**Floor-mounted six-axis industrial robot arm, long reach, 165 kg**

**Who it is for**
- Integrators who build handling and spot-welding cells for car-part plants. They order from our catalogue and add gripper, fence and program.
- They need to serve two machines from one floor position, which our shorter arms can't do.

**What it must do**
- Carry 165 kg, gripper included.
- Permit load moments of 921 N m about axes 4 and 5, and 461 N m about axis 6.
- Reach at least 2,700 mm from the vertical axis to the wrist centre.
- Lightly loaded, turn at 90 deg/s or more on axes 1 to 3, 120 on axes 4 and 5, and 180 on axis 6.
- Swing through at least 320° about the vertical; bend the wrist 110° each way; roll forearm and tool 300° each way.

**Duty and surroundings**
- Three shifts, with 5,000 hours at rated load before a gear overhaul.
- Dust, oil mist and weld spatter, 0 to 45 °C; no washing down.
- With the power off, it holds its load and still knows its position afterwards.

**What it fits**
- Tools: ISO 9409-1-125-6-M10.
- Floor: the customer's steel plate, M20 bolts.
- Run-in and acceptance: slow and unloaded, standing at least 80 mm clear of a plate so that the underside can be inspected.
- Our separate cabinet: 400 V three-phase drives, plugged in at the base.
- For the gripper: 24 V, six signals and two 6 bar air lines, brought up the arm to a point that the user can reach.

**Limits**
- Mass at most 1,450 kg, run-in supports included, for customers' lifting gear.
- A failed motor is changed on site without dismantling the arm.

**Business**
- 1,500 a year.
- Factory cost below €25,000 without cabinet.
- Processes and suppliers are open.

**Design reasoning**

**What 165 kg asks at full stretch**

The load weighs 165 × 9.81 = 1,620 N. The permitted 921 N m puts its centre 0.57 m beyond the wrist centre.

I set the shoulder 312 mm ahead of the vertical axis and 670 mm up. The lower arm is 1,075 mm long. The forearm runs 1,635 mm forward from a line 225 mm above the elbow. With the lower arm 76° forward, reach is 312 + 1,075 sin 76° + √(1,635² + 225²) = 3,005 mm.

The load alone then asks 1,620 × (1.65 + 0.57) = 3,600 N m of the elbow. With the arm's own weight I estimate 5,340 N m there, 11,300 N m at the shoulder and 960 N m at the wrist bend.

**Three motors that must stay off the wrist**

Motors at the wrist would save the long shafts. But three of 10 kg, 1.65 m out, add 30 × 9.81 × 1.65 = 490 N m to an elbow drive rated 5,400. They sit at the forearm's rear end instead, above the elbow, and three nested shafts run through the forearm. No cable passes the rolling joints, so axes 4 and 6 can turn 360° each way.

The price is coupling: when axis 4 or 5 moves, the motors behind it must follow. The controller has to correct for that.

**Half the shoulder's load goes to springs**

Unaided, the shoulder motor would need 11,300 / (216 × 0.8) = 65 N m, and its reducer nearly twice the rating. A counterweight 0.6 m behind the joint would weigh 5,700 / (9.81 × 0.6) = 970 kg, which breaks the mass limit.

Three nested coil springs in a pivoted can pull on a 220 mm crank instead. Their nominal 70 N/mm gives 11.8 kN with the arm upright and 26 kN at 76° forward, where the lever is 219 mm: 5,700 N m. By estimate at most 6,180 N m is left for the drive. With 23 mm wire in the outer spring they would reach only 67 N/mm, at hot-coiled steel's shear modulus of 78,500 MPa, and leave some 6,300, more than the drive's rating. Its wire is therefore 23.5 mm thick: 13.0 + 20.8 + 36.6 = 70.4 N/mm, with a peak stress of 710 MPa. Half a coil less would do the same, but at 750 MPa. The middle spring is wound left-handed so that the coils can't nest.

**Six drives from two motors**

The cost aim settles this: one 40 N m motor serves axes 1 to 3, one 12 N m motor axes 4 to 6, and one wrist reducer is used three times. All reducers are bought cycloidal units with main bearings inside, so most joints need only machined seats, a pin and screws. I size them by their 6,000-hour rating, not by the 2.5 times higher start-stop limit.

With 80% efficiency, the lesser of motor and reducer gives:
- Axis 1, ratio 167: 4,900 N m. Gravity asks nothing here. The 10,700 N m peak gives the load alone, 165 × 3.57² = 2,100 kg m², 5 rad/s²; the arm's own inertia lowers that.
- Axis 2, ratio 216: 6,200 against 6,180 N m.
- Axis 3, ratio 193: 5,400 against 5,340 N m.
- Axis 4, ratio 155: 1,000 against about 960 N m, as the bent wrist's own weight counts here too.
- Axis 5, ratio 117: 1,000 against 960 N m.
- Axis 6, ratio 94: 902 against 461 N m.

Axis 2 is the fastest motor: 110 deg/s needs 216.3 × 110 / 6 = 3,970 rpm of its 4,000.

**Cables through the middle of axis 1**

A loop outside the base would have to wrap round it for 320°. I take the bundle up a fixed pipe of 88 mm bore on the axis. The motor therefore stands 155 mm to the side and drives a 102-tooth wheel round the pipe.

The bundle twists 180° each way over 600 mm, or 300° a metre. Motor wires are therefore fine-stranded singles, loose in a sleeve. Cushioned clamps take the movement on both sides of axes 1, 2 and 3. Gripper power, signals and two hoses end at a socket on the elbow's front cover.

**Forearm, wrist and one-sided arm**

The forearm is a tube 140 mm across with an 8 mm wall. Near its root the load bends it with 1,620 N × 1.84 m = 2,980 N m; over 103,600 mm³ that is 29 MPa. Stiffness governs, not strength.

In the wrist, mitre gears turn the two inner drives across. Axis 5's reducer swings a fork, whose other cheek runs on a bearing. Two spur gears and a second mitre pair bring the last drive to the tool.

The lower arm stands on one side only. Both its reducers bolt on from the side, and neither joint needs a second bearing. In return the arm twists under load, so it is a box section with walls of about 10 mm.

**Iron, and what is cut from bar**

At 1,500 a year patterns pay, and hollow shapes come cheaper cored than welded. Aluminium has 0.4 times iron's stiffness. The forearm tube would grow to 157 mm outside for the same bore and save about 4 kg, in dearer metal. So the large structural parts are sand-cast ductile iron, with draft, and machined only at seats. Where two bores must line up to set a gear mesh, they are finished in one holding.

Gears and suns are 16MnCr5, hobbed, case-hardened and ground. Long shafts are tempered 42CrMo4; pivot pins are case-hardened as needle races. The rod guide is bronze. Most covers and the brackets are laser-cut sheet, folded where needed. Encoder caps and the cable guard are moulded. Mitre gears, bearings, seals, sockets and buffers are bought.

**Dirt, grease and power cuts**

O-rings seal motor and reducer faces, lip seals the shafts. Most grease enters at nipples and leaves at plugs; axis 1 is filled at a plug and drains through a capped pipe. Every motor has a spring brake: 50 N m × 216 holds 10,800 N m at the shoulder. Four D cells behind a hatch in the base keep the encoders' turn counts.

**Building and repairing it**

Base, first reducer and turntable go together first, then turret, lower arm and elbow. The wrist is built on a bench with its two inner shafts, which slide through the forearm. The balancer is pinned in with the arm upright, where its loose eye rests 0.5 mm short of the pin. Harness and covers come last.

Each motor carries its first gear and lifts out with it. For run-in the base stands on four 100 mm square tubes. Stretched out, the empty arm tips with 11,300 − 1,620 × 3.26 = 6,000 N m, and 1,290 kg on loose tubes ending 0.29 m from the axis would resist with 3,700 at most. Each tube is therefore drilled through both walls. One M20 bolt holds the base on top; another, 40 mm long and put in from the tube's open end, ties the tube to the plate before the arm moves. The 3,700 counts the arm's own weight too, so I leave it out here: the two on the lifting side then share about 6,000 / 0.53 = 11,300 N, which is little for M20. These four short bolts, still missing from the parts list, must be supplied with the arm and use four of the plate's M20 threads. Rated work uses all eight M20 holes, straight on the plate.

**Check against the brief**

- 165 kg and the wrist moments: to be tested, main bearings included. On estimated weights and the springs' nominal rate, the drive ratings cover them, but with only 20 N m in hand on axis 2, 60 on axis 3 and 40 on axes 4 and 5. That isn't proof: springs 1% soft already use up axis 2's 20. The parts must be weighed and the springs' rate tolerance counted in; if the rating then falls short, axis 2 needs stiffer springs or a larger reducer.
- Reach: met, 3,005 mm.
- Speeds: met by the gearing, 110, 110, 110, 150, 150 and 220 deg/s. The large motors don't give full torque at full speed, so heavy lifts run slower.
- Motion: met, 360° about the vertical, 360° each way in both rolls, 125° each way in the bend. The fork passes the wrist's neck by an estimated 3 mm between cast skins, to be checked on first castings.
- 5,000 hours: reducers are rated for 6,000; the whole arm is to be tested.
- Dust, mist, spatter and temperature: to be tested.
- Holding with the power off: met by brake ratings on all axes: 10,800 against 6,180 N m on axis 2, 50 × 193 = 9,650 against 5,340 on axis 3, and 15 × 117 = 1,750 against 960 on axis 5, the tightest in the wrist. Keeping position: to be tested.
- Tool flange, M20 floor bolts, cabinet connection and gripper services: met, with six M10 on 125 mm round an 80 mm recess, eight 22 mm holes, motor lines that bear 29 and 10 A against 25 and 7.5, and eight cores and two hoses.
- Clearance for run-in: met, 100 mm.
- Mass: the budget is 1,180 kg with tubes; the pieces as drawn come to an estimated 1,290. Both are under 1,450; to be weighed.
- Motor exchange: met on axes 1 and 3 to 6, open on axis 2 until its jack is drawn. On axes 2 to 6 the arm must be propped first, since the brake leaves with the motor. Props don't stop the springs from lifting an empty, folded arm. While axis 3's motor is out, the shoulder's brake does, with 10,800 against 5,700 N m; for axis 2 a jack, which isn't in the model yet, is to hold the balancer's rod out. With the can's rear cap off, its 20 mm steel plate goes on the six M6 threads there, and its M24 spindle is screwed up to the rod's end before the motor is loosened. The springs' 26 kN then load each M6 screw, of class 12.9, with 220 MPa. For axes 4 to 6 the gripper comes off first.
- Cost: not costed; castings, motors and reducers must first be quoted. Iron castings, two motor sizes and the repeated wrist reducer serve it.

A weak spot remains: axis 1 has no hard stop as standard, only tapped holes and a cast dog for one. Until it is fitted, the controller alone protects the cables from overtwisting. This stays open: before release a post and striker must be drawn and made standard, leaving at least 320° of swing.

design.py (build123d, millimetres) builds the pieces and their assembly, and ends with product, the parts list, where each made piece names the folder of its shop programs. Its other words: bodies: what moves as one, the first standing still; joins: how the copies of a body hold; joints: a tree, each at 0 in the pose drawn; loops: pins that close a linkage; couples: gears, screws, belts and cables; springs: their two ends; order: each copy with the way it comes from, and how far; show: about six seconds of the product at work; stands: false if it is held, hung or bolted down; mounted: what a wall, door or bench holds; yearly: how many are made in a year; spec: the ratings, loads, sizes and flows of such a product; drives: what moves each axis; tools: tool points with their payload; harnesses: wires and cables with their ends, holds and runs, cut to length; tolerances: datums, sizes and fits that matter, by piece. Part 1 of 5:

FILE: design.py
"""Six-axis industrial arm, long-reach version: iron castings, cycloidal reducers, a spring balancer and an in-line wrist."""

import math
from collections import defaultdict, namedtuple

from build123d import *


# ---------------------------------------------------------------- axes and pose
STAND = 100
SHOULDER_X, SHOULDER_Z = 312, 670
LOWER_ARM, ELBOW_RISE, FOREARM, HAND = 1075, 225, 1635, 215
LEAN, DROOP = -43, 90  # lower arm from upright; flange from straight ahead
J2_BACK, J2_FORWARD = 60, 76
J3_SHUT, J3_OPEN = 56, 170
J5_SWING = 125

# ---------------------------------------------------------------- shop sizes
DRAFT, BLEND, LEAD_IN = 1.5, 8, 0.8
SEAT, FLOAT, SLIP = 0.012, 0.02, 0.05  # on the diameter: a tight ring's or hub's interference, a sliding ring's or dowel's play, a pilot's undersize
END_FLOAT = 1.5  # the room behind a floating bearing
GROUND_PILOT = 0.01  # the undersize of a ground pilot, h6, as on the motors and reducers
BACKLASH = 0.04
CORD, SQUEEZED = 2, 0.8  # of all O-rings; the share of its thickness that is left to a seal
PITCH = {3: 0.5, 4: 0.7, 5: 0.8, 6: 1, 8: 1.25, 10: 1.5, 12: 1.75, 16: 2, 20: 2.5, 33: 2}
CLEAR = {3: 3.4, 4: 4.5, 5: 5.5, 6: 6.6, 8: 9, 10: 11, 12: 13.5, 16: 17.5, 20: 22}
CAP_HEAD = {3: (5.5, 2.5), 4: (7, 3), 5: (8.5, 4), 6: (10, 5), 8: (13, 6), 10: (16, 8), 12: (18, 10), 16: (24, 14)}  # ISO 4762
Key = namedtuple("Key", "wide high long seat way turns")
# By the shaft's size: square-ended keys DIN 6885 B, two in a solid shaft and a low one (part 3) in a tube. Under 100 MPa at the motors' peak.
KEYS = {20: Key(6, 6, 14, 3.5, 2.8, (0, 180)), 35: Key(10, 6, 18, 3.7, 2.4, (0,)), 49: Key(14, 6, 20, 4, 2.1, (0,))}
KEY_TIGHT = 0.02  # seats P9
Circlip = namedtuple("Circlip", "d groove wide thick rim")  # DIN 471 on a shaft, DIN 472 in a bore
SHAFT_CLIP, SUN_CLIP, HUB_CLIP = Circlip(20, 19, 1.3, 1.2, 24.2), Circlip(25, 23.9, 1.3, 1.2, 29.9), Circlip(50, 47, 2.15, 2, 57.2)
CARRIER_CLIP, BORE_CLIP = Circlip(47, 49.5, 1.85, 1.75, 40.7), Circlip(80, 83.5, 2.65, 2.5, 69.5)
BEARINGS = {"6004": (20, 42, 12), "6005": (25, 47, 12), "6007": (35, 62, 14), "6010": (50, 80, 16), "6013": (65, 100, 18),
            "6807": (35, 47, 7), "6816": (80, 100, 10), "6820": (100, 125, 13), "6911": (55, 80, 13)}
NEEDLE_BORE, NEEDLE_WIDE, NEEDLE_TIGHT = 40, 20, 0.03
EYE_SEAL, PIVOT_SEAL = (NEEDLE_BORE, 50, 4), (NEEDLE_BORE, 55, 5)  # they share the seats of an NK 40/20 and a self-aligning RPNA 40/55
DOWELS = {6: 16, 10: 24, 12: 30}  # ISO 2338, lengths by diameter
DIAMOND, PIN_TIGHT = (0.4, 0.7), 0.025  # a diamond pin: its head's half diagonals in diameters, and its s6 shank's interference
SHEET, PLATE = 3, 4

# A row of holes: depth counts along the plane's normal; kind is "drill", "tap", "ream" or "spot" (a flat seat).
Holes = namedtuple("Holes", "plane spots d depth kind", defaults=["drill"])
Gear = namedtuple("Gear", "module teeth start stop")
# A turned piece along Z: steps are (diameter, z at which it ends), from start upward.
Turned = namedtuple("Turned", "start outside bore gears", defaults=[(), ()])
Motor = namedtuple("Motor", "square flat flange body cover pilot circle screw shaft reach key key_top")
Reducer = namedtuple("Reducer", "flange_d flange body_d spigot output pin_circle pins pin_d throw race bore module sun crank cranks "
                                "face case_circle case_screw case_count carrier_circle carrier_screw carrier_angles face_seal disc rated dowel dowel_at port", defaults=[None])


def level(z, x=0, y=0):
    """Plan view: spots are (x, y), the normal points up."""
    return Plane((x, y, z), (1, 0, 0), (0, 0, 1))


def side(y, x=0, z=0):
    """Seen from the robot's right: spots are (x, z), the normal points to -y."""
    return Plane((x, y, z), (1, 0, 0), (0, -1, 0))


def crosswise(y, x=0, z=0):
    """A joint's frame, its axis toward +y."""
    return Plane((x, y, z), (1, 0, 0), (0, 1, 0))


def ahead(x, y=0, z=0):
    """Seen from the front: spots are (y, z), the normal points forward."""
    return Plane((x, y, z), (0, 1, 0), (1, 0, 0))


def polar(r, angle, x=0, y=0):
    return x + r * math.cos(math.radians(angle)), y + r * math.sin(math.radians(angle))


def evenly(count):
    return [(k + 0.5) * 360 / count for k in range(count)]


def circle_of(d, angles):
    return [polar(d / 2, angle) for angle in angles]


def mirrored(half):
    """A whole outline from its half on one side of the first axis."""
    return [*half, *((p[0], -p[1], *p[2:]) for p in reversed(half))]


def oblong(u0, u1, v0, v1):
    return [(u0, v0), (u1, v0), (u1, v1), (u0, v1)]


def square(size):
    return oblong(-size / 2, size / 2, -size / 2, size / 2)


def octagon(across, flat):
    a, f = across / 2, flat / 2
    return mirrored([(a, f), (f, a), (-f, a), (-a, f)])


def pilot_bore(d):
    """A milled bore for a bought pilot, with room for the mill's scatter."""
    return d + (0.12 if d > 200 else 0.06)


def line_bore(d):
    """A bore for a ground pilot that centres a gear or a bearing: two of them, finished in one holding, keep their parts within 0.03 of one axis."""
    return d + FLOAT


def clip_groove(clip, face, way=1):
    """Diameter and ends of a circlip's groove, which begins at a face."""
    return clip.groove, *sorted((face, face + way * clip.wide))


CENTRE = [(0, 0)]


def dowel_hole(plane, spots, d, way):
    return Holes(plane, spots, d, way * (DOWELS[d] / 2 + 1), "ream")


def zero_mark(axis, height, r, angle):
    """A witness mark, drilled in the jig of the dowel holes: the two of a joint stand in line at its zero."""
    return Holes(Plane(axis.location * Rot(0, 0, angle) * Pos(r + 2, 0, height) * Rot(0, 90, 0)), CENTRE, 3, -4)


def stop_face(centre, r, angle, y, way):
    """The seat of a buffer on a radius from a crosswise axis; way is 1 if it looks toward greater angles."""
    x, z = polar(r, angle, *centre)
    return Plane(Pos(x, y, z) * Rot(0, 90 - 90 * way - angle, 0))


# ---------------------------------------------------------------- bought drives
MAIN_MOTOR = Motor(174, 78, 18, 200, 14, 114.3, 200, 12, 35, 70, 10, 3)
WRIST_MOTOR = Motor(130, 52, 14, 188, 16, 110, 145, 8, 24, 46, 8, 3)
MOTOR_PILOT, DRAW_BOLT = 5, 10
WRIST_BOLTS = [group + 13 * k for group in (0, 90, 180, 270) for k in range(-2, 3)]
J2_BOLTS, J3_BOLTS, J2_DOWEL, J3_DOWEL = evenly(16), evenly(24), 120, 110
J2_PORT, J3_PORT, PORT_SLANT = (126, -90), (114, 90), 25  # a grease way through each carrier: radius and angle on the upright arm
START_STOP = 2.5  # a reducer bears its rated torque for 6000 hours, and so many times that in starting and stopping
J1_REDUCER = Reducer(464, 55, 380, 25, 85, 352, 50, 10, 2, 20, 110, 2.5, 60, 42, (0, 120, 240), 16, 422, 12, 16, 280, 16,
                     evenly(12), 110, 20.5, 4900, 10, polar(155, 0))
J2_REDUCER = Reducer(370, 30, 316, 25, 87, 292, 68, 7, 1.3, 18, 40, 2, 18, 57, (0, 120, 240), 16, 344, 12, 16, 210, 16,
                     [angle + LEAN for angle in J2_BOLTS], 150, 22.5, 6200, 10, polar(J2_DOWEL, LEAN), J2_PORT)
J3_REDUCER = Reducer(326, 28, 274, 25, 94, 252, 72, 5, 1, 16, 40, 2, 18, 48, (0, 120, 240), 16, 300, 12, 16, 190, 12,
                     [angle + LEAN for angle in J3_BOLTS], 150, 31, 5400, 10, polar(J3_DOWEL, LEAN), J3_PORT)
WRIST_REDUCER = Reducer(208, 22, 164, 10, 48, 146, 46, 4, 0.8, 9, 47 + FLOAT, 1.5, 34, 34, (45, 225), 8, 186, 8, 12, 130, 8,
                        WRIST_BOLTS, 100, 10, 1000, 6, polar(65, -45))
# In a wrist reducer's carrier a waist and a circlip can locate one bearing; any other floats in the plain bore.
WAIST_D, WAIST_END = 42, 29
CARRIER_GROOVE = clip_groove(CARRIER_CLIP, WAIST_END + BEARINGS["6005"][2])
PILOT = 4  # depth of a carrier in its seat


def case_spots(unit):
    return circle_of(unit.case_circle, evenly(unit.case_count))


def case_dowel(unit):
    return [(unit.case_circle / 2, 0)]


def carrier_spots(unit, angles=None):
    return circle_of(unit.carrier_circle, angles or unit.carrier_angles)


def carrier_d(unit):
    return unit.pin_circle - 2


def carrier_thread(unit):
    """How deep the carrier is tapped; in the wrist's, the holes end short of the main bearing."""
    return 2 * unit.carrier_screw - (3 if unit is WRIST_REDUCER else 1)


def port_face(unit):
    r, angle = unit.port
    return Rot(0, 0, angle + LEAN) * Pos(r, 0, unit.output)


def motor_spots(motor):
    return circle_of(motor.circle, evenly(4))


# ---------------------------------------------------------------- base (z from the mounting face)
TUBE_WALL, TUBE_LENGTH, TUBE_CORNER = 10, 96, 15
FOOT_X, FOOT_Y, FOOT_THICK = 330, 320, 35
ANCHORS = oblong(-238, 238, -276, 276)
BEAM_HALF, BEAM_TOP, NOSE_TOP, BASE_TOP = 168, 160, 143, 195
BOX_BACK, BOX_HALF, BOX_TOP, NOTCH_HALF, NOTCH_Z = -425, 272, 205, 88, 168
BASE_FLOOR, DECK_UNDER, DECK, DECK_HOLE = 16, 146, 170, 176
TOP_PADS, TOP_PAD_HIGH = ((96, 140), (220, 262)), 4  # across the connector box, on each side of its notch
BOX_PAD, FORK_PAD, GUSSET, MARK_TOP, J1_MARK = BOX_HALF + 3, FOOT_Y + 3, 26, 225, 157
WINDOW_HALF, DRAIN_AT, DRAIN_D = 90, (-70, -75), 6
PANEL_SCREWS = [*oblong(-245, 245, 16, 190), (-100, 190), (100, 190)]
POWER_SOCKET, SIGNAL_SOCKET, SERVICE_SOCKET = (212, 88), (140, 66), (-196, 62)
LONG_SOCKET, SHORT_SOCKET, SOCKET_WIDE, SOCKET_HIGH = 104, 57, 43, 28  # bulkhead housings 24 B and 10 B: screws on 32 x 130 and 32 x 83
# The power socket's frame holds six modules. By use: how many, the contacts of one, and the amps and mm2 that a contact takes.
Modules = namedtuple("Modules", "count contacts amps mm2")
MODULE_PITCH = 14.7
POWER_MODULES = {"main": Modules(3, [(u, 0) for u in (-9, 0, 9)], 40, 10),
                 "wrist": Modules(2, [(u, v) for u in (-9, -3, 3, 9) for v in (-3, 3)], 16, 4),
                 "brakes": Modules(1, [(u, v) for u in (-9, -3, 3, 9) for v in (-4, 0, 4)], 10, 2.5)}
EARTH_STUDS = circle_of(356, (118, 128, 138, 148))  # one for the socket's frame and one for each large motor
BATTERY_AT, BATTERY_SCREWS, FUSE_AT = (0, 98), [(-76, 0), (76, 0)], (20, 38)
HATCH_SCREWS = oblong(-101, 101, 45, 90)
BASE_BORE = [(J1_REDUCER.body_d + 8, DECK + PILOT), (pilot_bore(carrier_d(J1_REDUCER)), DECK)]

# ---------------------------------------------------------------- turntable and J1 gearing
J1_SEAT = DECK + J1_REDUCER.output
RIM_R, RIM_TOP, NECK_R, TABLE_UNDER, TABLE_TOP = 288, 282, 272, 345, 370
J1_MODULE, J1_PINION, J1_WHEEL = 2.5, 22, 102
J1_MOTOR_Y = -J1_MODULE * (J1_PINION + J1_WHEEL) / 2
PEDESTAL, PEDESTAL_UNDER, PEDESTAL_TOP = 102, 476, 492
TABLE_PLAN = [(-182, -275), (-104, -275), (-92, -251), (92, -251), (104, -275), (182, -275), (190, -222), (262, -172), (354, -108),
              (362, 115), (300, 215), (170, 275), (-170, 275), (-215, 150), (-207, -80), (-184, -130)]
TABLE_BORE = [(pilot_bore(J1_REDUCER.body_d), J1_SEAT + 50)]
TABLE_CEILING, PIPE_SEAL_BORE = TABLE_UNDER + 3, [(125, TABLE_TOP - 6)]
INPUT_SHOULDER = 35  # under the motor's face; the motor locates the input gear, and the bearing on this shoulder floats in the pedestal
PEDESTAL_BORE = [(pilot_bore(MAIN_MOTOR.pilot), PEDESTAL_TOP - 7), (80 + FLOAT, PEDESTAL_TOP - INPUT_SHOULDER - END_FLOAT)]
PIPE = Turned(DECK - 8, [(142, DECK), (110 - SLIP, DECK + 12), (106, 286), (100 + SEAT, TABLE_TOP - 0.5)], [(88, TABLE_TOP - 0.5)])
GUARD_D, GUARD_HIGH, GUARD_FLANGE, GUARD_WALL, GUARD_SLEEVE = 90, 140, 156, 4, 9
# The centre gear's wheel is a ring of its own, bolted under a flange that the sun's hob clears.
WHEEL_SEAT, WHEEL_PILOT, WHEEL_BOLTS = 334, 184, circle_of(171, evenly(8))
CENTRE_GEAR = Turned(282, [(155, 302), (142, WHEEL_SEAT), (WHEEL_PILOT - FLOAT, 341)], [(125 - SEAT, 299), (119, 323), (125 - SEAT, 341)],
                     [Gear(J1_MODULE, J1_REDUCER.sun, 282, 302)])
CENTRE_WHEEL = Turned(320, [(260, 340)], [(157, WHEEL_SEAT), (WHEEL_PILOT, 340)], [Gear(J1_MODULE, J1_WHEEL, 320, 340)])
J1_INPUT = Turned(8, [(55 + SEAT, INPUT_SHOULDER), (62, 82), (40, 150), (60, 174)], [(35, 70), (11, 174)], [Gear(J1_MODULE, J1_PINION, 150, 174)])
MAIN_INPUT = Turned(8, [(55, 82), (30, 103), (40, 124)], [(35, 70), (11, 124)], [Gear(2, J2_REDUCER.sun, 103, 124)])
INPUT_RELIEF = (44, 56, 62)  # diameter and ends of the groove in which the slotting tool runs out

# ---------------------------------------------------------------- turret
WALL_RIGHT, LUG_RIGHT, WALL_LEFT, SHELL_LEFT = -45, -18, 25, 113
J2_MOTOR_Y, MOTOR_TO_SEAT = -67, 150
J2_SEAT = J2_MOTOR_Y + MOTOR_TO_SEAT
SOLE_TOP, PLINTH_TOP = TABLE_TOP + 22, TABLE_TOP + 40
PIVOT_X, CAN_Y, LUG_GAP = -310, 188, 168
NEAR_LUG, FAR_LUG, FAR_LUG_OUT = CAN_Y - LUG_GAP, CAN_Y + LUG_GAP, 2 * CAN_Y - LUG_RIGHT
SOLE_SEAT, SOLE_LEFT, SOLE_WINDOW = SOLE_TOP - 2, 277, (95, 180)
SOLE_BOLTS = [(-182, 58), (-180, 125), (-125, 215), (-148, 257), (-52, 257), (55, 257), (150, 172), (290, 160), (222, -126)]
SOLE_DOWELS = [(-150, 172), (215, 165)]
STOP_ANGLE, STOP_R, STOP_Y, BUFFER_D, BUFFER_THICK = -48, 252, 100, 56, 12
BACK_STOP_ANGLE, BACK_STOP_Y = 150, 84
OVERRUN = 3.5  # degrees from a buffer's seat to its lug at the controller's limit: they meet within a degree after it
# The shoulder is a bell that stands on a hollow leg. Its right face leans, so that the rim round the motor's recess is deepest below.
BELL_ROWS = [(-106, 174, 16), (-20, 195, 8), (62, 211, 1), (SHELL_LEFT - 3, 214, 0)]  # y, radius, and how far its centre lies under J2
LEG_RIGHT, LEG_BACK, LEG_TOE, LEG_FOOT, LEG_WALL = -102, 148, 338, TABLE_TOP - 20, 12
LEG_RIBS, RIB_TOP, RIB_TOE, LEG_HOLE = (170, 274), 456, -158, (54, 398, 468)  # the hole between the ribs: width, bottom and top
RIM_KNEE, RIM_LEAN = 490, 8.7
RECESS_R, RECESS_FLARE, RECESS_FLOOR = 138, 22, -14
STOP_TIP = STOP_R + BUFFER_D / 2 + 12
J2_BORE = [(J2_REDUCER.flange_d + 6, J2_SEAT), (line_bore(J2_REDUCER.body_d), J2_SEAT - 27)]
J2_PILOT = [(line_bore(MAIN_MOTOR.pilot), J2_MOTOR_Y + 7)]

# ---------------------------------------------------------------- balancer (x from its pivot)
CRANK = 220
CAN_R, CAN_WALL, CAN_INSIDE, CAN_BACK, CAN_MOUTH, CAN_FLANGE, CAN_FRONT = 145, 10, 131, -205, 288, 158, 316
RAW_GAP = 4  # between a moving piece and a face that stays as cast
CAN_BOSS, CAN_HOLE, CAN_BOLTS = LUG_GAP - RAW_GAP, 90, circle_of(290, evenly(8))
ROD_D, ROD_THREAD, EYE_R, EYE_WIDE, EYE_NECK, ROD_END = 45, 33, 42, 50, 76, 545
CRANK_SLOT = EYE_WIDE + 2 * RAW_GAP  # the can is located sideways, and the eye floats on its pin
# Loose, the eye rests on the guide 0.5 short of the upright arm's crank pin, whose lead-in draws it out: there the pin comes out safely.
# In any other pose a jack, screwed to the six holes in the can's back, holds the rod out.
ROD_REST = SHOULDER_X - PIVOT_X - CRANK - 0.5
CHROME = 0.025  # on the rod, which is ground that much under size
ROD = Turned(EYE_NECK - 32, [(ROD_THREAD, EYE_NECK - 5), (30, EYE_NECK), (ROD_D - SLIP - 2 * CHROME, ROD_END), (ROD_THREAD + 3 - SLIP, ROD_END + 15),
                             (30, ROD_END + 20), (ROD_THREAD, ROD_END + 42)])
# The guide slides into the lid and is screwed to it: with the rod jacked out and its eye off, it is changed while the can stays shut.
# Grease runs from a nipple in the lid round the guide's neck into a pocket in its bore, and a wiper keeps the grit out.
GUIDE_D, GUIDE_FACE, GUIDE_SCREWS, ROD_WIPER = 60, ROD_REST - EYE_NECK, circle_of(78, (30, 150, 270)), (ROD_D, 52, 4)
GUIDE_NECK, GUIDE_POCKET, GUIDE_NIPPLE = (284, 305), (48, 262, 292), [(0, 54)]
GUIDE = Turned(CAN_FRONT - 93, [(GUIDE_D - SLIP, GUIDE_NECK[0]), (GUIDE_D - 3, GUIDE_NECK[1]), (GUIDE_D - SLIP, CAN_FRONT), (92, GUIDE_FACE)],
               [(ROD_D + FLOAT, GUIDE_FACE - ROD_WIPER[2] - 0.5), (ROD_WIPER[1], GUIDE_FACE)])
Coil = namedtuple("Coil", "wire outer coils free hand")
# Together 70 N/mm: 11.8 kN with the arm upright, 26 kN and 5700 N m at its forward limit. Each works between 313 and 711 MPa,
# which hot-coiled 51CrV4 bears when it is preset and shot-peened; with their ground ends they stay 25 short of solid.
SPRINGS = {"Inner spring": Coil(14, 150, 11.5, 600, "right"), "Middle spring": Coil(18, 198, 8.5, 600, "left"), "Outer spring": Coil(23.5, 256, 6.5, 600, "right")}
SPRING_GROOVES, GROOVE_DEEP = [(coil.outer - 2 * coil.wire - 2, coil.outer + 2) for coil in SPRINGS.values()], 6  # a seat for each, in lid and plate
SPRING_PLATE = Turned(ROD_END - GROOVE_DEEP, [(SPRING_GROOVES[-1][0], ROD_END), (254, ROD_END + 12), (150, ROD_END + 20)],
                      [(104, ROD_END), (ROD_THREAD + 3, ROD_END + 20)])
CRANK_PIN = polar(CRANK, 180 - LEAN, SHOULDER_X - PIVOT_X)
ROD_OUT, CAN_TILT = math.hypot(*CRANK_PIN), -math.degrees(math.atan2(CRANK_PIN[1], CRANK_PIN[0]))
ROD_STROKE = [math.hypot(*polar(CRANK, 180 - lean, SHOULDER_X - PIVOT_X)) - ROD_OUT for lean in (0, J2_FORWARD)]
SPRING_FITTED = CAN_MOUTH - (ROD_OUT - ROD_END)
PIN_HEAD, PIN_PAD, CRANK_SEAT, PIN_SCREWS = 10, 106, 102, circle_of(76, evenly(4))
PIVOT_WASHER, PIVOT_PLAY = (32, 54, 1.5), 0.4  # the can's side thrust goes through a washer into the end of each pin
PIVOT_FLOOR = CAN_BOSS - PIVOT_SEAL[2] - NEEDLE_WIDE - PIVOT_WASHER[2]
TRUNNION = Turned(-PIN_HEAD, [(104, 0), (NEEDLE_BORE - FLOAT, CAN_Y - LUG_RIGHT - PIVOT_FLOOR - PIVOT_WASHER[2] - PIVOT_PLAY)])
CRANK_SHAFT = Turned(-PIN_HEAD, [(96, 0), (NEEDLE_BORE - FLOAT, 132)])

# ---------------------------------------------------------------- lower arm (upright, origin on J2)
J2_OUT, J3_MOTOR_Y = J2_SEAT + J2_REDUCER.output, 35
J3_SEAT = J3_MOTOR_Y + MOTOR_TO_SEAT
J3_OUT = J3_SEAT + J3_REDUCER.output
ARM_PARTING, ARM_WALL, ARM_CORNER = 256, 10, 16
ARM_FROM, ARM_TO, BROW = 20, 1060, 78  # the box ends inside the hubs; its inner face rises to a brow over the shoulder's bell
ARM_SIDE = [(-194, 0), (193, 0), (190, 820, 900), (166, LOWER_ARM), (-170, LOWER_ARM), (-54, 785, 350), (-54, 290, 400)]  # x, z and corner radius
CREASE = (200, 740, 30)  # across the inner face, under the elbow
ARM_FRONT = [(BROW, ARM_FROM), (280, ARM_FROM), (396, 330, 450), (396, 810, 450), (331, ARM_TO), (170, ARM_TO), CREASE, (BROW, 252, 60)]  # y, z and corner radius
J2_RELIEF, J3_RELIEF, RELIEF_R = 122, 230, 224  # round each hub the inner face is set back to this y, out to this radius
STRIKE, BACK_STRIKE = STOP_ANGLE + J2_FORWARD + OVERRUN, BACK_STOP_ANGLE - J2_BACK - OVERRUN  # the two ends of the brow, which meet J2's buffers
SWITCH_PADS = 191
J2_HUB_R, J2_HUB_IN, J2_HUB_OUT, J2_HUB_FLOOR = 197, 116, 290, J2_OUT + 28
J3_HUB_R, J3_HUB_IN, J3_HUB_OUT, J3_HUB_FLOOR = 180, 225, 336, J3_OUT + 24
HUB_HOLE, CHEEK_R, CHEEK_IN, CHEEK_OUT = 47, 54, 124, 260
ARM_MIDDLE, ARM_PAD, COVER_FROM, COVER_TO = 62, 402, 390, 710
ARM_COVER_SCREWS = oblong(ARM_MIDDLE - 68, ARM_MIDDLE + 68, COVER_FROM + 20, COVER_TO - 20)
BLOCK_BACK, BLOCK_FRONT, BLOCK_OUTSIDE = -104, -88, 264  # J3's stop is a tongue of the inner face: its angles, and the radius within which the elbow's lugs pass
J2_HUB_BORE = [(J2_REDUCER.flange_d - 4, J2_HUB_IN + 12), (J2_REDUCER.body_d + 6, J2_OUT - PILOT), (pilot_bore(carrier_d(J2_REDUCER)), J2_OUT)]
J3_HUB_BORE = [(J3_REDUCER.flange_d, J3_HUB_IN + 3), (J3_REDUCER.body_d + 6, J3_OUT - PILOT), (pilot_bore(carrier_d(J3_REDUCER)), J3_OUT)]

# ---------------------------------------------------------------- elbow (origin on J3) and forearm (x from J3)
DRUM_R, DRUM_LEFT = 187, 222
MOTOR_FACE, GEAR_WALL, CHEST_BACK, CHEST_FRONT, ROOT = 128, 150, 140, 252, 265
CHEST_RIGHT, CHEST_LEFT, CHEST_TOP = -122, 170, 156
PLATE_RIGHT, PLATE_FRONT, PLATE_TOP, GEAR_DRUM_R, J3_MARK = -140, 154, 369, 116, 136
ELBOW_BUFFER_D, ELBOW_STOP_R, ELBOW_STOP_Y = 50, 239, 195
J3_LUGS = ELBOW_STOP_Y + ELBOW_BUFFER_D / 2 + 1
SHUT_STOP, OPEN_STOP = BLOCK_FRONT + J3_SHUT + OVERRUN, BLOCK_BACK + 360 - J3_OPEN - OVERRUN
WRIST_MODULE, WRIST_CENTRES = 2, 99
# where the motor sits about the forearm's axis, teeth of its pinion, x of the mesh
WRIST_TRAINS = {"J4": (225, 23, 204), "J5": (135, 28, 180), "J6": (45, 33, 156)}
WHEEL_WIDE = 20
ROOT_R, ROOT_FACE, ROOT_SEAT, ROOT_PILOT, ROOT_SEAL, ROOT_BOLTS = 145, 284, 228, 170, 186, circle_of(250, evenly(12))
TUBE_R, TUBE_INSIDE, SHAFT_WAY = 70, 62, 58
J4_OUT = -216  # from the wrist centre
J4_SEAT = FOREARM + J4_OUT - WRIST_REDUCER.output
FOREARM_PADS, PAD_TOP, PAD_HOLE = (428, 592, 1128), 86, 21
J3_BORE = [(J3_REDUCER.flange_d + 6, J3_SEAT), (line_bore(J3_REDUCER.body_d), J3_SEAT - 27)]
J3_PILOT = [(line_bore(MAIN_MOTOR.pilot), J3_MOTOR_Y + 7)]
WRIST_PILOT = [(pilot_bore(WRIST_MOTOR.pilot), MOTOR_FACE + 7)]
# The outer shaft is located at its front, a wave spring pressing its rear bearing. The two inside it are located in the wrist, and float at the elbow.
SPRING_ROOM, SHAFT_SEAL = 3, (50, 80, 8)
TAIL_BEARING, REAR_BEARING, FRONT_BEARING = GEAR_WALL - 12, 263, 1304
ROOT_BORE, TAIL_BORE, ROOT_DOWEL = [(pilot_bore(ROOT_PILOT), ROOT - 10)], [(42 + FLOAT, TAIL_BEARING - END_FLOAT)], [(125, 0)]
REAR_SEAT = [(100 + FLOAT, REAR_BEARING + 18 + SPRING_ROOM), (SHAFT_SEAL[1], 296)]
FRONT_SEAT = [(line_bore(WRIST_REDUCER.body_d), J4_SEAT - 26), (100 + FLOAT, FRONT_BEARING), (SHAFT_SEAL[1], 1276)]
CHEST_SCREWS = [*oblong(-86, 114, -57, 55), (128, 35), (128, -57)]
TOOL_SOCKET = (55, -2)


def pinion_sizes(axis):
    _, teeth, x = WRIST_TRAINS[axis]
    start, stop = x - MOTOR_FACE - 1, x - MOTOR_FACE + WHEEL_WIDE + 1
    return Turned(8, [(38, start), (WRIST_MODULE * (teeth + 2), stop)], [(WRIST_MOTOR.shaft, stop)], [Gear(WRIST_MODULE, teeth, start, stop)])


def wheel_sizes(axis, hub, bore, collar=0):
    """collar: a hub that reaches back to the bearing in the gear wall."""
    _, teeth, x = WRIST_TRAINS[axis]
    teeth = 2 * WRIST_CENTRES // WRIST_MODULE - teeth
    outside = [(WRIST_MODULE * (teeth + 2), x + WHEEL_WIDE), *hub]
    return Turned(GEAR_WALL if collar else x, [(collar, x), *outside] if collar else outside, bore, [Gear(WRIST_MODULE, teeth, x, x + WHEEL_WIDE)])


PINIONS = {axis: pinion_sizes(axis) for axis in WRIST_TRAINS}
# d is at the two ground seats, on which the hubs reach as far as hubs says. The bright stock between, d + 1, is too low a shoulder for a
# chamfered bore: the outer tube bottoms in its hubs, and on the other two a sharp-edged support ring lies on each step, which is ground square.
Shaft = namedtuple("Shaft", "d bore start stop hubs keys")
SUPPORT_RINGS = {20: (28, 2), 35: (45, 2.5)}  # DIN 988 S, outside and thickness; the nose screw's 6 kN press the smaller on its step with 200 MPa
# From a mitre gear's apex: the ends of a small and a large one's shaft, the back of the large one, and their keys.
CLIP_END, MITRE_SEAT, LARGE_BACK, LARGE_KEY, SMALL_KEY = 16.5, 50, 71, 61.5, 28
OUTER_SHAFT = Shaft(49, 38, 226, 1321, (285, 1292), (250, 1303))
MIDDLE_SHAFT = Shaft(35, 23, 180, FOREARM - MITRE_SEAT - 2, (218, FOREARM - LARGE_BACK), (192, FOREARM - LARGE_KEY))
INNER_SHAFT = Shaft(20, 0, TAIL_BEARING, FOREARM - 20, (176, FOREARM - MITRE_SEAT + 1), (165, FOREARM - SMALL_KEY))
KEYED_COLLAR = 29.5  # on a gear with a bore of 20: it bears on a 6004's inner ring, and leaves a wall round the keyways
WHEELS = {"J4": wheel_sizes("J4", [(72, REAR_BEARING), (65 + SEAT, OUTER_SHAFT.hubs[0])],
                            [(62 + FLOAT, OUTER_SHAFT.start - 4), (OUTER_SHAFT.bore, OUTER_SHAFT.start), (OUTER_SHAFT.d, OUTER_SHAFT.hubs[0])]),
          "J5": wheel_sizes("J5", [(45, 204)], [(MIDDLE_SHAFT.d, 204)]),
          "J6": wheel_sizes("J6", [], [(INNER_SHAFT.d, INNER_SHAFT.hubs[0])], collar=KEYED_COLLAR)}
J4_SUN = Turned(OUTER_SHAFT.hubs[1], [(65 + SEAT, FRONT_BEARING + 18), (72, 1326), (46, 1350), (54, 1360)], [(OUTER_SHAFT.d, OUTER_SHAFT.stop), (37, 1360)],
                [Gear(1.5, WRIST_REDUCER.sun, 1350, 1360)])  # the neck lets the hob run out
WHEEL_RELIEF, SUN_RELIEF = (56, OUTER_SHAFT.start + 1, OUTER_SHAFT.start + 6), (56, OUTER_SHAFT.stop - 6, OUTER_SHAFT.stop - 1)
STEADY_AT, STEADY_D, STEADY_WIDE = 860, 22.8, 15  # a guide ring at mid-span keeps the inner shaft from whirling

# ---------------------------------------------------------------- wrist (origin at its centre, flange down)
Mitre = namedtuple("Mitre", "module teeth face bore hub shoulder back recess topped", defaults=[None, None])
MITRE_ROOM = 73.6  # the bore of the two 6010s' shoulders, which the large gears pass with the tips of their teeth turned off
LARGE_MITRE = Mitre(3, 24, 12, 35, 50, 44, LARGE_BACK, (42 + 2 * FLOAT, MITRE_SEAT - 1), MITRE_ROOM - 1)
SMALL_MITRE = Mitre(2.5, 20, 10, 20, 32, 28, 36)
SHIM = 1  # behind a mitre gear, picked on the bench to give the backlash; on a large one a second shim fills up to the circlip
LARGE_BEARING, SMALL_BEARING = LARGE_MITRE.shoulder + SHIM, SMALL_MITRE.back + SHIM
NECK_SEAT, NECK_COLLAR, J5_BOLT_SEAT, J5_OUT, BODY_RIGHT, SPOT = -188, 114, 44, 72, -58, 1.5
J5_BOLTS = [angle for angle in WRIST_BOLTS if abs(angle - 180) > 45 and abs(angle - 90) > 20]
RING_R, RING_IN = 109, 78
J5_SEAT = J5_OUT + WRIST_REDUCER.output
RING_OUT = J5_SEAT - WRIST_REDUCER.flange
CASE_IN, CASE_FLOOR, CASE_FACE, CASE_ROOM, WRIST_COVER = -62, -84, -108, 104, 8
SIDE_TEETH = 48
LAY_Z = -WRIST_MODULE * SIDE_TEETH
TOOL_THICK = 14
SCREW_SPACER = 3  # it keeps the tips of the two J6 screws under the side gear off its teeth
J6_SEAT = TOOL_THICK + WRIST_REDUCER.output - HAND
CASE_PLAN = [(38, 63, 14), (60, 24, 60), (60, -118, 60), (46, J6_SEAT, 2), (-46, J6_SEAT, 2), (-60, -118, 60), (-60, 24, 60), (-38, 63, 14)]
CASE_SCREWS = [(way * x, z) for way in (-1, 1) for x, z in ((34, 50), (49, -48), (38, -144))]
NECK_BORE = [(84, -70), (80 + FLOAT, -LARGE_BEARING), (MITRE_ROOM, -20)]
LARGE_BEARING_BACK = LARGE_BEARING + BEARINGS["6010"][2]
NECK_GROOVE, HUB_GROOVE = clip_groove(BORE_CLIP, -LARGE_BEARING_BACK, -1), clip_groove(HUB_CLIP, LARGE_BEARING_BACK + SHIM)
CARRIER_SEAT = pilot_bore(carrier_d(WRIST_REDUCER))
CROSS_BORE = [(line_bore(carrier_d(WRIST_REDUCER)), J5_OUT), (80 - SEAT, LARGE_BEARING), (MITRE_ROOM, -30)]
SLEEVE_D, SLEEVE_BORE, CHEEK_SEAL, COVER_GASKET = 55, 54.98, (80, 95, 5), 0.5
# Pressing the sleeve in closes its seats by 0.018, so they are ground that much over the bearings.
SLEEVE = Turned(SMALL_BEARING, [(SLEEVE_D + SEAT, 80), (61, 84)], [(42 + FLOAT, 49), (36, 71.95), (42 + FLOAT, 84)])
# The cross shaft's sleeve is also J5's second trunnion. Six screws press its shoulder, with flange sealant, on the wrist body:
# 37 MPa, of which the wrist's rated moment takes 2 away.
SLEEVE_FLANGE, SLEEVE_SCREWS = 78, circle_of(67, evenly(6))
CHEEK_BEARING = SLEEVE_FLANGE - BEARINGS["6816"][2]
TRUNNION_SLEEVE = Turned(SMALL_BEARING, [(SLEEVE_D - GROUND_PILOT, -BODY_RIGHT), (CHEEK_SEAL[0] + SEAT, SLEEVE_FLANGE), (86, -CASE_FLOOR)], SLEEVE.bore)
SIDE_SHAFT = Turned(CLIP_END, [(20 + SEAT, 49), (25, 72), (20 + SEAT, 107)])
SIDE_GEAR = Turned(84, [(KEYED_COLLAR, 86), (100, 104)], [(20, 104)], [Gear(WRIST_MODULE, SIDE_TEETH, 86, 104)])
SIDE_KEYS, J6_KEY = (SMALL_KEY, 95), 26.6
J6_TIP = 15  # the last sun's key seats lie nearer the apex than the side shafts', and its end leaves them the same wall
J5_SUN = Turned(MITRE_SEAT, [(35 + SEAT, J5_SEAT + 7), (38, 131), (54, 141)], (), [Gear(1.5, WRIST_REDUCER.sun, 131, 141)])
J6_UPPER, J6_LOWER = (LAY_Z - J6_SEAT + z for z in (-WRIST_REDUCER.spigot, WAIST_END))  # the last sun's bearings: the upper floats, the lower locates
J6_SUN = Turned(J6_TIP, [(20 + SEAT, SMALL_BEARING), (54, 46), (32, J6_UPPER), (25 + SEAT, 102)], (), [Gear(1.5, WRIST_REDUCER.sun, SMALL_BEARING, 46)])
BEARING_SPACER = Turned(J6_UPPER + BEARINGS["6005"][2], [(32, J6_LOWER)], [(25.1, J6_LOWER)])
SUN_SPACER = Turned(LARGE_MITRE.back, [(39, J5_SEAT)], [(35.1, J5_SEAT)])
THRUST_RING = Turned(LARGE_BEARING_BACK, [(79.9, J5_OUT - FLOAT)], [(72, J5_OUT - FLOAT)])  # just short, so that the carrier seats on the body
SUN_WASHER = 41
J5_COVER = Turned(0, [(WRIST_REDUCER.flange_d, 6), (171, 30)], [(pilot_bore(WRIST_REDUCER.body_d), 24)])
# ISO 9409-1-125-6-M10: six M10 on 125, an 80 H7 recess and a 10 H7 dowel hole
TOOL_FLANGE = Turned(-PILOT, [(160, TOOL_THICK)], [(CARRIER_SEAT, 0), (0, TOOL_THICK - 8), (80, TOOL_THICK)])
TOOL_BOLTS = (0, 26, 64, 90, 180, 206, 244, 270)

# ---------------------------------------------------------------- encoders and cable holders
CAP_ACROSS, CAP_FLAT, CAP_HIGH, CAP_WALL, CAP_NOSE, NOSE_HALF, NOSE_HIGH = 88, 38, 38, 2.5, 76, 27, 30
CAP_SCREWS, CAP_GASKET = circle_of(104, evenly(4)), 1.5
CAP_SEAT = SQUEEZED * CAP_GASKET
BOARD_Z, BOARD_THICK, BOARD_HALF, BOARD_NOSE = 8, 1.6, 22, 70
BOARD_SCREWS = [(-22, -16), (-22, 16), (63, -16), (63, 16)]  # the front two also hold the socket by its ears
SOCKET_X, SOCKET_PEGS, PEG_HOLE = BOARD_NOSE - 7.5, oblong(-5, 5, -6.5, 6.5), 1.7
SOCKET_EAR, MAGNET_GAP = 2, 2.2  # the gap is to the board; the sensor under it takes half
BRACKET_WIDE, BRACKET_FOOT, BRACKET_HIGH, BRACKET_LONG, LONG_THICK = 40, 36, 50, 100, 5
BRACKET_SCREWS = [(-24, -11), (-24, 11)]
TIE_SLOT, TIE_SPAN, TIE_DROP = (10, 4), 22, 20  # a cable tie passes two slots, their middle so far from the bracket's end
WHOLE_BUNDLE, UPPER_BUNDLE, AXIS_BUNDLE, CUSHION = 32, 26, 14, 5
CLAMP_SCREWS, CLAMP_TIE_X = [(152, 24), (152, -24)], 118


# ================================================================ features
def outline(corners, r=0):
    """A polygon with round corners; a third number on a corner is its own radius."""
    with BuildSketch() as sketch:
        with BuildLine():
            turn = sum(a[0] * b[1] - a[1] * b[0] for a, b in zip(corners, [*corners[1:], corners[0]]))
            Polyline(*[corner[:2] for corner in (corners if turn > 0 else corners[::-1])], close=True)
        make_face()
        for corner in corners:
            if radius := corner[2] if len(corner) > 2 else r:
                fillet(sketch.vertices().sort_by_distance((*corner[:2], 0))[0], radius)
    return sketch.sketch


def slab(plane, corners, r, height, slope=DRAFT, edge=0, inset=0):
    """An outline, or a sketch, drawn out from a plane with draft, its far edge rounded."""
    with BuildPart() as part:
        with BuildSketch(plane):
            add(corners if isinstance(corners, Sketch) else outline(corners, r))
            if inset:
                offset(amount=-inset)
        extrude(amount=abs(height), dir=plane.z_dir * math.copysign(1, height))
        if slope:
            walls = [face for face in part.faces() if abs(face.normal_at().dot(plane.z_dir)) < 0.01]
            draft(walls, plane if height > 0 else -plane, slope)
        if edge:
            fillet(part.faces().sort_by(Axis(plane.origin, plane.z_dir * height))[-1].edges(), edge)
    return part.part


def rounded_slab(plane, corners, r, height, edge, slope=0):
    """A slab with the edges of both its faces rounded."""
    with BuildPart() as part:
        add(slab(plane, corners, r, height, slope, edge))
        fillet(part.faces().sort_by(Axis(plane.origin, plane.z_dir * height))[0].edges(), edge)
    return part.part


def spun(plane, profile):
    """A profile of (radius, height, corner radius) turned about a plane's normal."""
    with BuildPart() as part:
        with BuildSketch(Plane(plane.origin, plane.x_dir, -plane.y_dir)):
            add(outline(profile))
        revolve(axis=Axis(plane.origin, plane.z_dir))
    return part.part


def blend(*sections):
    """A ruled body through (plane, corners, corner radius)."""
    with BuildPart() as part:
        for plane, corners, r in sections:
            with BuildSketch(plane):
                add(outline(corners, r))
        loft(ruled=True)
    return part.part


def bosses(plane, spots, d, height, edge=1.5):
    """Round cast pads; d is their size at the top."""
    boss = spun(Plane.XY, [(0, 0), (d / 2 + abs(height) / 10, 0), (d / 2, height, edge), (0, height)])
    return [plane.location * Pos(*spot) * boss for spot in spots]


def rod(plane, d, start, stop):
    return spun(plane, oblong(0, d / 2, start, stop))


def ring(inside, outside, start, stop):
    return spun(Plane.XY, oblong(inside / 2, outside / 2, start, stop))


def o_ring_bore(pilot):
    return round(pilot) + 4


def groove_sizes(pilot):
    """Inside and outside diameter of the groove for the O-ring round a pilot."""
    return o_ring_bore(pilot) - 0.6, o_ring_bore(pilot) + 2 * CORD + 0.8


def seal_groove(pilot, way):
    return ring(*groove_sizes(pilot), 0, way * SQUEEZED * CORD)


def bored(plane, mouth, steps):
    """The room of a stepped bore, (diameter, floor) from its mouth inward, each step with a lead-in."""
    way = math.copysign(1, steps[0][1] - mouth)
    profile, top = [(0, mouth)], mouth
    for d, floor in steps:
        profile += [(d / 2 + LEAD_IN, top), (d / 2, top + way * LEAD_IN), (d / 2, floor)]
        top = floor
    return spun(plane, [*profile, (0, top)])


def drilled(*rows):
    """The rooms of rows of holes; a tap drill goes three pitches past its thread."""
    rooms = []
    for row in rows:
        r = row.d / 2
        profile = [(0, 0), (r, 0), (r, row.depth), (0, row.depth)]
        if row.kind == "tap":
            core, floor = r - PITCH[row.d] / 2, row.depth + math.copysign(3 * PITCH[row.d], row.depth)
            profile[3:] = [(core, row.depth), (core, floor), (0, floor)]
        hole = spun(Plane.XY, profile)
        rooms += [row.plane.location * Pos(*spot) * hole for spot in row.spots]
    return rooms


# ================================================================ castings
# Each has a skin and its cored rooms; stock is what the foundry leaves on the faces that are machined.
BASE_TIE = Plane((-172, 28, DECK_UNDER), (0, -1, 0), (0, 0, -1))
HATCH_FACE = Plane((0, FOOT_Y + 1, 0), (-1, 0, 0), (0, *polar(1, 1)))  # the left window, its face drafted one degree
BASE_HOLES = {
    "anchor seats": Holes(level(FOOT_THICK - 2), ANCHORS, 44, 4, "spot"),
    "anchors": Holes(level(0), ANCHORS + oblong(-292, 292, -232, 232)[1:3] + [(-280, -246), (-280, 246)], CLEAR[20], FOOT_THICK + 1),
    "jacks": Holes(level(FOOT_THICK), oblong(-276, 276, -296, 296) + oblong(-304, 304, -290, 290), 12, -20, "tap"),
    "carrier seats": Holes(level(DECK_UNDER + 1), carrier_spots(J1_REDUCER), 28, -4, "spot"),
    "carrier": Holes(level(DECK), carrier_spots(J1_REDUCER), CLEAR[16], DECK_UNDER - DECK),
    "drain way": Holes(level(DECK_UNDER), [DRAIN_AT], DRAIN_D, DECK - DECK_UNDER),
    "drain": Holes(level(DECK_UNDER), [DRAIN_AT], 12, 14, "tap"),
    "panel": Holes(ahead(BOX_BACK), PANEL_SCREWS, 8, 16, "tap"),
    "dowel": dowel_hole(level(DECK), [J1_REDUCER.dowel_at], J1_REDUCER.dowel, -1),
    "zero mark": Holes(level(MARK_TOP), circle_of(600, [J1_MARK]), 3, -2),
    "tie": Holes(BASE_TIE, BRACKET_SCREWS, 6, -13, "tap"),
    "stop post": Holes(level(NOSE_TOP), [(298, way * y) for way in (-1, 1) for y in (42, 78)], 12, -18,
                       "tap"),  # for J1's stop, which is an option; its striker goes on the turntable's pads
    "box top": Holes(level(BOX_TOP + TOP_PAD_HIGH), [(x, way * y) for way in (-1, 1) for x in (-404, -380) for y in (128, 244)], 6, -9, "tap"),
    "hatch": Holes(HATCH_FACE, HATCH_SCREWS, 6, -11, "tap"),
    "earth": Holes(level(DECK_UNDER), EARTH_STUDS, 6, 11, "tap"),
    **{f"fork pads {way}": Holes(side(way * FORK_PAD), [*oblong(-102, 102, 16, 117), (150, 71), (150, 132)], 10, way * 16, "tap") for way in (-1, 1)},
    **{f"box pads {way}": Holes(side(way * BOX_PAD), [(-382, 132), (-382, 71), (-386, 36)], 10, way * 16, "tap") for way in (-1, 1)},
}


def gusset(plane, wall, thick):
    """It stands on a foot, against the wall of a beam."""
    out = math.copysign(1, wall)
    return slab(plane, [(wall - 10 * out, FOOT_THICK - 2), (wall + (GUSSET + 2) * out, FOOT_THICK - 2), (wall - 10 * out, FOOT_THICK + GUSSET + 10)], 0, thick, 0)


def base_skin(stock=0):
    with BuildPart() as skin:
        add(slab(level(0), mirrored([(BOX_BACK - 8, BOX_HALF, 2), (-356, BOX_HALF, 14), (-285, 185, 30), (-200, 150, 14)]), 0, BOX_TOP, 1, 0))
        add([spun(level(0), [(0, BEAM_TOP - 10), (RIM_R + 14, BEAM_TOP - 10), (RIM_R + 16, BOX_TOP + 1), (0, BOX_TOP + 1)]),
             slab(level(BOX_TOP + 1), oblong(-460, -200, -NOTCH_HALF, NOTCH_HALF), 0, NOTCH_Z - BOX_TOP - 1, 3)], mode=Mode.SUBTRACT)
        split(bisect_by=ahead(BOX_BACK))
        add(slab(level(0), mirrored([(FOOT_X, FOOT_Y - 16), (FOOT_X - 16, FOOT_Y), (-FOOT_X, FOOT_Y), (-FOOT_X - 22, FOOT_Y - 24)]), 10, FOOT_THICK, edge=4))
        fillet(skin.edges(Select.NEW), BLEND)
        add(slab(level(0), mirrored([(250, BEAM_HALF, 30), (BEAM_HALF, 250, 20), (BEAM_HALF, FOOT_Y + 1), (-BEAM_HALF, FOOT_Y + 1), (-BEAM_HALF, 250, 20),
                                     (-262, 160, 30), (-340, 160)]),
                 14, BEAM_TOP, 1, 7))
        add(slab(level(0), oblong(200, FOOT_X + 1, -BEAM_HALF - 4, BEAM_HALF + 4), 14, NOSE_TOP, 1, 7))
        fillet(skin.edges(Select.NEW), BLEND / 2)
        add(spun(level(0), [(0, 130), (284, 130), (276, 148), (248, 170, 24), (243, BASE_TOP + stock), (0, BASE_TOP + stock)]))
        fillet(skin.edges(Select.NEW), BLEND / 2)
        add(slab(level(BEAM_TOP - 5), oblong(-290, -266, 104, 132), 4, MARK_TOP - BEAM_TOP + 5, edge=2))  # zero mark of J1
        for way in (-1, 1):
            add([slab(level(0), oblong(-399, -362, way * (BOX_HALF - 20), way * BOX_PAD), 3, 152, 1),
                 slab(level(0), oblong(122, 166, way * (FOOT_Y - 16), way * FORK_PAD), 3, 152, 1)])
            add([slab(level(BOX_TOP - 1), oblong(-413, -370, way * inner, way * outer), 5, TOP_PAD_HIGH + 1, 5, 1) for inner, outer in TOP_PADS])
            add([gusset(side(way * (FOOT_Y - 4)), -BEAM_HALF, way * 16), gusset(ahead(FOOT_X - 4), way * (BEAM_HALF + 4), -16)])
        if stock:
            extrude(skin.faces().sort_by(Axis.Z)[0], stock)
    return skin.part

def base_room(stock=0):
    with BuildPart() as room:
        add(slab(level(BASE_FLOOR), mirrored([(236, 158), (156, 238), (-156, 238), (-252, 148), (-285, 160), (-360, 238), (-408, 238)]), 12, DECK_UNDER - BASE_FLOOR, 0, 8))
        add(slab(level(BASE_FLOOR), oblong(200, FOOT_X - 16, -155, 155), 12, NOSE_TOP - BASE_FLOOR - 14, 0, 8))
        add(slab(ahead(-400), oblong(-234, 234, 22, 150), 8, -70, 0))
        add(slab(side(FOOT_Y + 40), oblong(-WINDOW_HALF, WINDOW_HALF, BASE_FLOOR + 1, DECK_UNDER - 1), 16, 2 * FOOT_Y + 80, 0))
        add(slab(ahead(FOOT_X - 30), oblong(-26, 26, -10, 66), 5, 70, 0))
        add([rod(level(0), 420, -40, 30), slab(level(-40), oblong(-385, 280, -125, 125), 25, 70, 0), rod(level(0), DECK_HOLE, 100, BASE_TOP + 40)])
        for way in (-1, 1):  # lightening pockets
            add([slab(level(-30), oblong(x - 25, x + 25, way * 200, way * 298), 10, DECK_UNDER + 28, 0) for x in (-128, 128)])
            add(slab(level(120), [(-408, way * 104), (-408, way * 232), (-362, way * 232), (-300, way * 160), (-306, way * 104)], 10, BOX_TOP - 12 - 120, 0))
        add(spun(level(0), [(205, 126), (250, 126), (229, 178, 6), (207, 178, 6)]))
        add(bored(level(0), BASE_TOP + stock, [(d - 2 * stock, floor + stock) for d, floor in BASE_BORE]))
    return room.part


def make_base():
    with BuildPart() as part:
        add(base_skin())
        add(base_room(), mode=Mode.SUBTRACT)
        add(drilled(*BASE_HOLES.values()), mode=Mode.SUBTRACT)
    return part.part


J1_MOTOR_FACE = level(PEDESTAL_TOP, 0, J1_MOTOR_Y)
GUARD_SCREWS = circle_of(142, evenly(4))
TABLE_HOLES = {
    "guard": Holes(level(TABLE_TOP), GUARD_SCREWS, 6, -11, "tap"),
    "case": Holes(level(J1_SEAT), case_spots(J1_REDUCER), 12, 24, "tap"),
    "turret": Holes(level(TABLE_TOP), SOLE_BOLTS, 16, -35, "tap"),
    "dowels": dowel_hole(level(TABLE_TOP), SOLE_DOWELS, 12, -1),
    "case dowel": dowel_hole(level(J1_SEAT), case_dowel(J1_REDUCER), J1_REDUCER.dowel, 1),
    "zero mark": zero_mark(level(0), J1_SEAT + 7, RIM_R, J1_MARK),
    "motor": Holes(J1_MOTOR_FACE, motor_spots(MAIN_MOTOR), 12, -20, "tap"),
    "pads": Holes(side(-275), [(way * x, 358) for way in (-1, 1) for x in (118, 143, 168)], 10, -16, "tap"),
    "grease way": Holes(side(-251), [(0, 359)], 6, -64),
    "grease": Holes(side(-251), [(0, 359)], 12, -20, "tap"),
}


def turntable_skin(stock=0):
    with BuildPart() as skin:
        add(spun(level(0), [(0, J1_SEAT - stock), (RIM_R - 1, J1_SEAT - stock), (RIM_R, RIM_TOP, 5), (NECK_R, RIM_TOP + 3, 6), (NECK_R - 2, TABLE_UNDER - 6, 12),
                            (225, TABLE_UNDER + 10), (0, TABLE_UNDER + 10)]))
        add(slab(level(TABLE_UNDER), TABLE_PLAN, 6, TABLE_TOP + stock - TABLE_UNDER))
        if stock:
            add(slab(level(TABLE_TOP), oblong(-132, 132, -300, -34), 20, stock, -10), mode=Mode.SUBTRACT)
        add([Rot(0, 0, angle) * slab(side(8), [(240, RIM_TOP - 2), (RIM_R - 7, RIM_TOP - 2), (tip, TABLE_UNDER + 1), (240, TABLE_UNDER + 1)], 0, 16, 0)
             for angle, tip in ((-20, 306), (-6, 334), (8, 348), (22, 346), (-62, 300), (-118, 300))])
        add(Rot(0, 0, -160) * slab(ahead(240), [(-56, RIM_TOP - 4), (56, RIM_TOP - 4), (0, TABLE_UNDER - 6, 20)], 0, 41, 0))  # dog for an optional stop of J1
        add(Rot(0, 0, J1_MARK) * slab(ahead(240), oblong(-8, 8, RIM_TOP - 4, TABLE_UNDER - 10), 0, 41, 0))
        add(slab(level(TABLE_TOP - 2, 0, J1_MOTOR_Y), oblong(-88, 88, -93, 74), 12, 8, 3, 2))
        add(slab(level(TABLE_TOP - 2, 0, J1_MOTOR_Y), square(PEDESTAL), 22, PEDESTAL_UNDER - TABLE_TOP + 4, 0))
        fillet(skin.edges(Select.NEW), BLEND)
        add(slab(level(PEDESTAL_UNDER, 0, J1_MOTOR_Y), square(MAIN_MOTOR.square + 2), 10, PEDESTAL_TOP + stock - PEDESTAL_UNDER))
        fillet(skin.edges(Select.NEW), BLEND)
    return skin.part


def turntable_room(stock=0):
    with BuildPart() as room:
        add(spun(level(0), [(0, J1_SEAT - 40), (187, J1_SEAT - 40), (187, 326, 10), (142, 330, 6), (140, TABLE_CEILING, 6), (0, TABLE_CEILING)]))
        add(spun(level(0), [(228, J1_SEAT - 40), (262, J1_SEAT - 40), (260, 328, 8), (224, 341, 8), (202, 341, 6), (202, 294, 6), (228, 292, 6)]))  # lightening gallery
        add([rod(level(0), 110, TABLE_UNDER, TABLE_TOP + 30), rod(level(0, 0, J1_MOTOR_Y), 66, TABLE_UNDER - 36, TABLE_TOP),
             rod(level(0, 0, J1_MOTOR_Y), 74, TABLE_TOP, PEDESTAL_TOP + 30)])
    return room.part


def make_turntable():
    with BuildPart() as part:
        add(turntable_skin())
        add(turntable_room(), mode=Mode.SUBTRACT)
        add([bored(level(0), J1_SEAT, TABLE_BORE), bored(level(0), TABLE_CEILING, PIPE_SEAL_BORE), bored(level(0, 0, J1_MOTOR_Y), PEDESTAL_TOP, PEDESTAL_BORE)], mode=Mode.SUBTRACT)
        add(drilled(*TABLE_HOLES.values()), mode=Mode.SUBTRACT)
    return part.part


J2_AXIS = crosswise(0, SHOULDER_X, SHOULDER_Z)
PIVOT = [(PIVOT_X, SHOULDER_Z)]
SHOULDER = (SHOULDER_X, SHOULDER_Z)
J2_STOPS = [stop_face(SHOULDER, STOP_R, STOP_ANGLE, STOP_Y, 1), stop_face(SHOULDER, STOP_R, BACK_STOP_ANGLE, BACK_STOP_Y, -1)]
WINDOW_BACK, WINDOW_FRONT, WINDOW_TOP = -135, 100, 745
TURRET_TIES = [Plane((-10, -9, WINDOW_TOP), (0, -1, 0), (0, 0, -1)), Plane((-148, 100, SOLE_TOP), (0, 1, 0), (0, 0, 1)),
               Plane((-110, 310, PLINTH_TOP), (0, 1, 0), (0, 0, 1)), Plane((170, 318, SOLE_TOP), (0, 1, 0), (0, 0, 1))]
WINDOW_PLATE = Plane(side(WALL_RIGHT, 7, 570).location * Rot(0, 0, 180))
TURRET_HOLES = {
    "case": Holes(J2_AXIS.offset(J2_SEAT), case_spots(J2_REDUCER), 12, -24, "tap"),
    "motor": Holes(J2_AXIS.offset(J2_MOTOR_Y), motor_spots(MAIN_MOTOR), 12, 22, "tap"),
    "case dowel": dowel_hole(J2_AXIS.offset(J2_SEAT), case_dowel(J2_REDUCER), J2_REDUCER.dowel, -1),
    "zero mark": zero_mark(J2_AXIS, SHELL_LEFT - 7, 214, 0),
    "sole": Holes(level(TABLE_TOP), SOLE_BOLTS, CLEAR[16], PLINTH_TOP + 1 - TABLE_TOP),
    "sole seats": Holes(level(SOLE_SEAT), SOLE_BOLTS, 26, PLINTH_TOP + 1 - SOLE_SEAT, "spot"),
    "dowels": Holes(level(TABLE_TOP), SOLE_DOWELS, 12, 23, "ream"),
    "near pivot": Holes(side(LUG_RIGHT), PIVOT, NEEDLE_BORE, LUG_RIGHT - WALL_LEFT, "ream"),
    "far pivot": Holes(side(FAR_LUG_OUT), PIVOT, NEEDLE_BORE, WALL_LEFT - LUG_RIGHT, "ream"),
    "near pin": Holes(side(LUG_RIGHT, *PIVOT[0]), PIN_SCREWS, 6, -14, "tap"),
    "far pin": Holes(side(FAR_LUG_OUT, *PIVOT[0]), PIN_SCREWS, 6, 14, "tap"),
    **{f"buffer {k}": Holes(plane, CENTRE, 10, -18, "tap") for k, plane in enumerate(J2_STOPS)},
    "clamp plate": Holes(WINDOW_PLATE, CLAMP_SCREWS, 6, -11, "tap"),
    "wall": Holes(side(WALL_RIGHT), [(-259, 546), (-169, 445), (-149, 760)], 16, -22, "tap"),
    "lug": Holes(side(LUG_RIGHT), [(-272, 766), (-226, 768)], 10, -16, "tap"),
    "leg": Holes(Plane(Pos(402, -60, 449) * Rot(0, 121, 0)), CENTRE, 12, -15, "tap"),
    "grease ways": Holes(side(J2_MOTOR_Y, SHOULDER_X, SHOULDER_Z), [(-62, -104), (62, -104)], 8, -72),
    "grease": Holes(side(J2_MOTOR_Y, SHOULDER_X, SHOULDER_Z), [(-62, -104), (62, -104)], 12, -20, "tap"),  # J2's drain, shut in greasing, and its inlet
    **{f"tie {k}": Holes(plane, BRACKET_SCREWS, 6, -deep, "tap") for k, (plane, deep) in enumerate(zip(TURRET_TIES, (14, 14, 14, 17)))},  # the last go through
}


def shoulder_bell():
    """Each section is a circle with two tangents that run down to the leg's heel and toe."""
    with BuildPart() as bell:
        for y, r, drop in BELL_ROWS:
            centre, spread = Vector(SHOULDER_X, SHOULDER_Z - drop), (y - LEG_RIGHT) * math.tan(math.radians(DRAFT))
            heel, toe = Vector(LEG_BACK - spread, LEG_FOOT), Vector(LEG_TOE + spread, LEG_FOOT)
            back, front = (centre + r * (foot - centre).normalized().rotate(Axis.Z, way * math.degrees(math.acos(r / (foot - centre).length)))
                           for foot, way in ((heel, -1), (toe, 1)))
            with BuildSketch(side(y)):
                with BuildLine():
                    Polyline(back, heel, toe, front)
                    ThreePointArc(front, centre + (0, r), back)
                make_face()
        loft()
        crown = polar(440, 90 - RIM_LEAN, LEG_RIGHT, RIM_KNEE)
        add(slab(ahead(0), [(LEG_RIGHT, 300), (LEG_RIGHT, RIM_KNEE, 300), crown, (-200, crown[1]), (-200, 300)], 0, 600, 0), mode=Mode.SUBTRACT)
        fillet(bell.edges(Select.NEW).filter_by(lambda edge: edge.center().Z > TABLE_TOP), 7)
    return bell.part
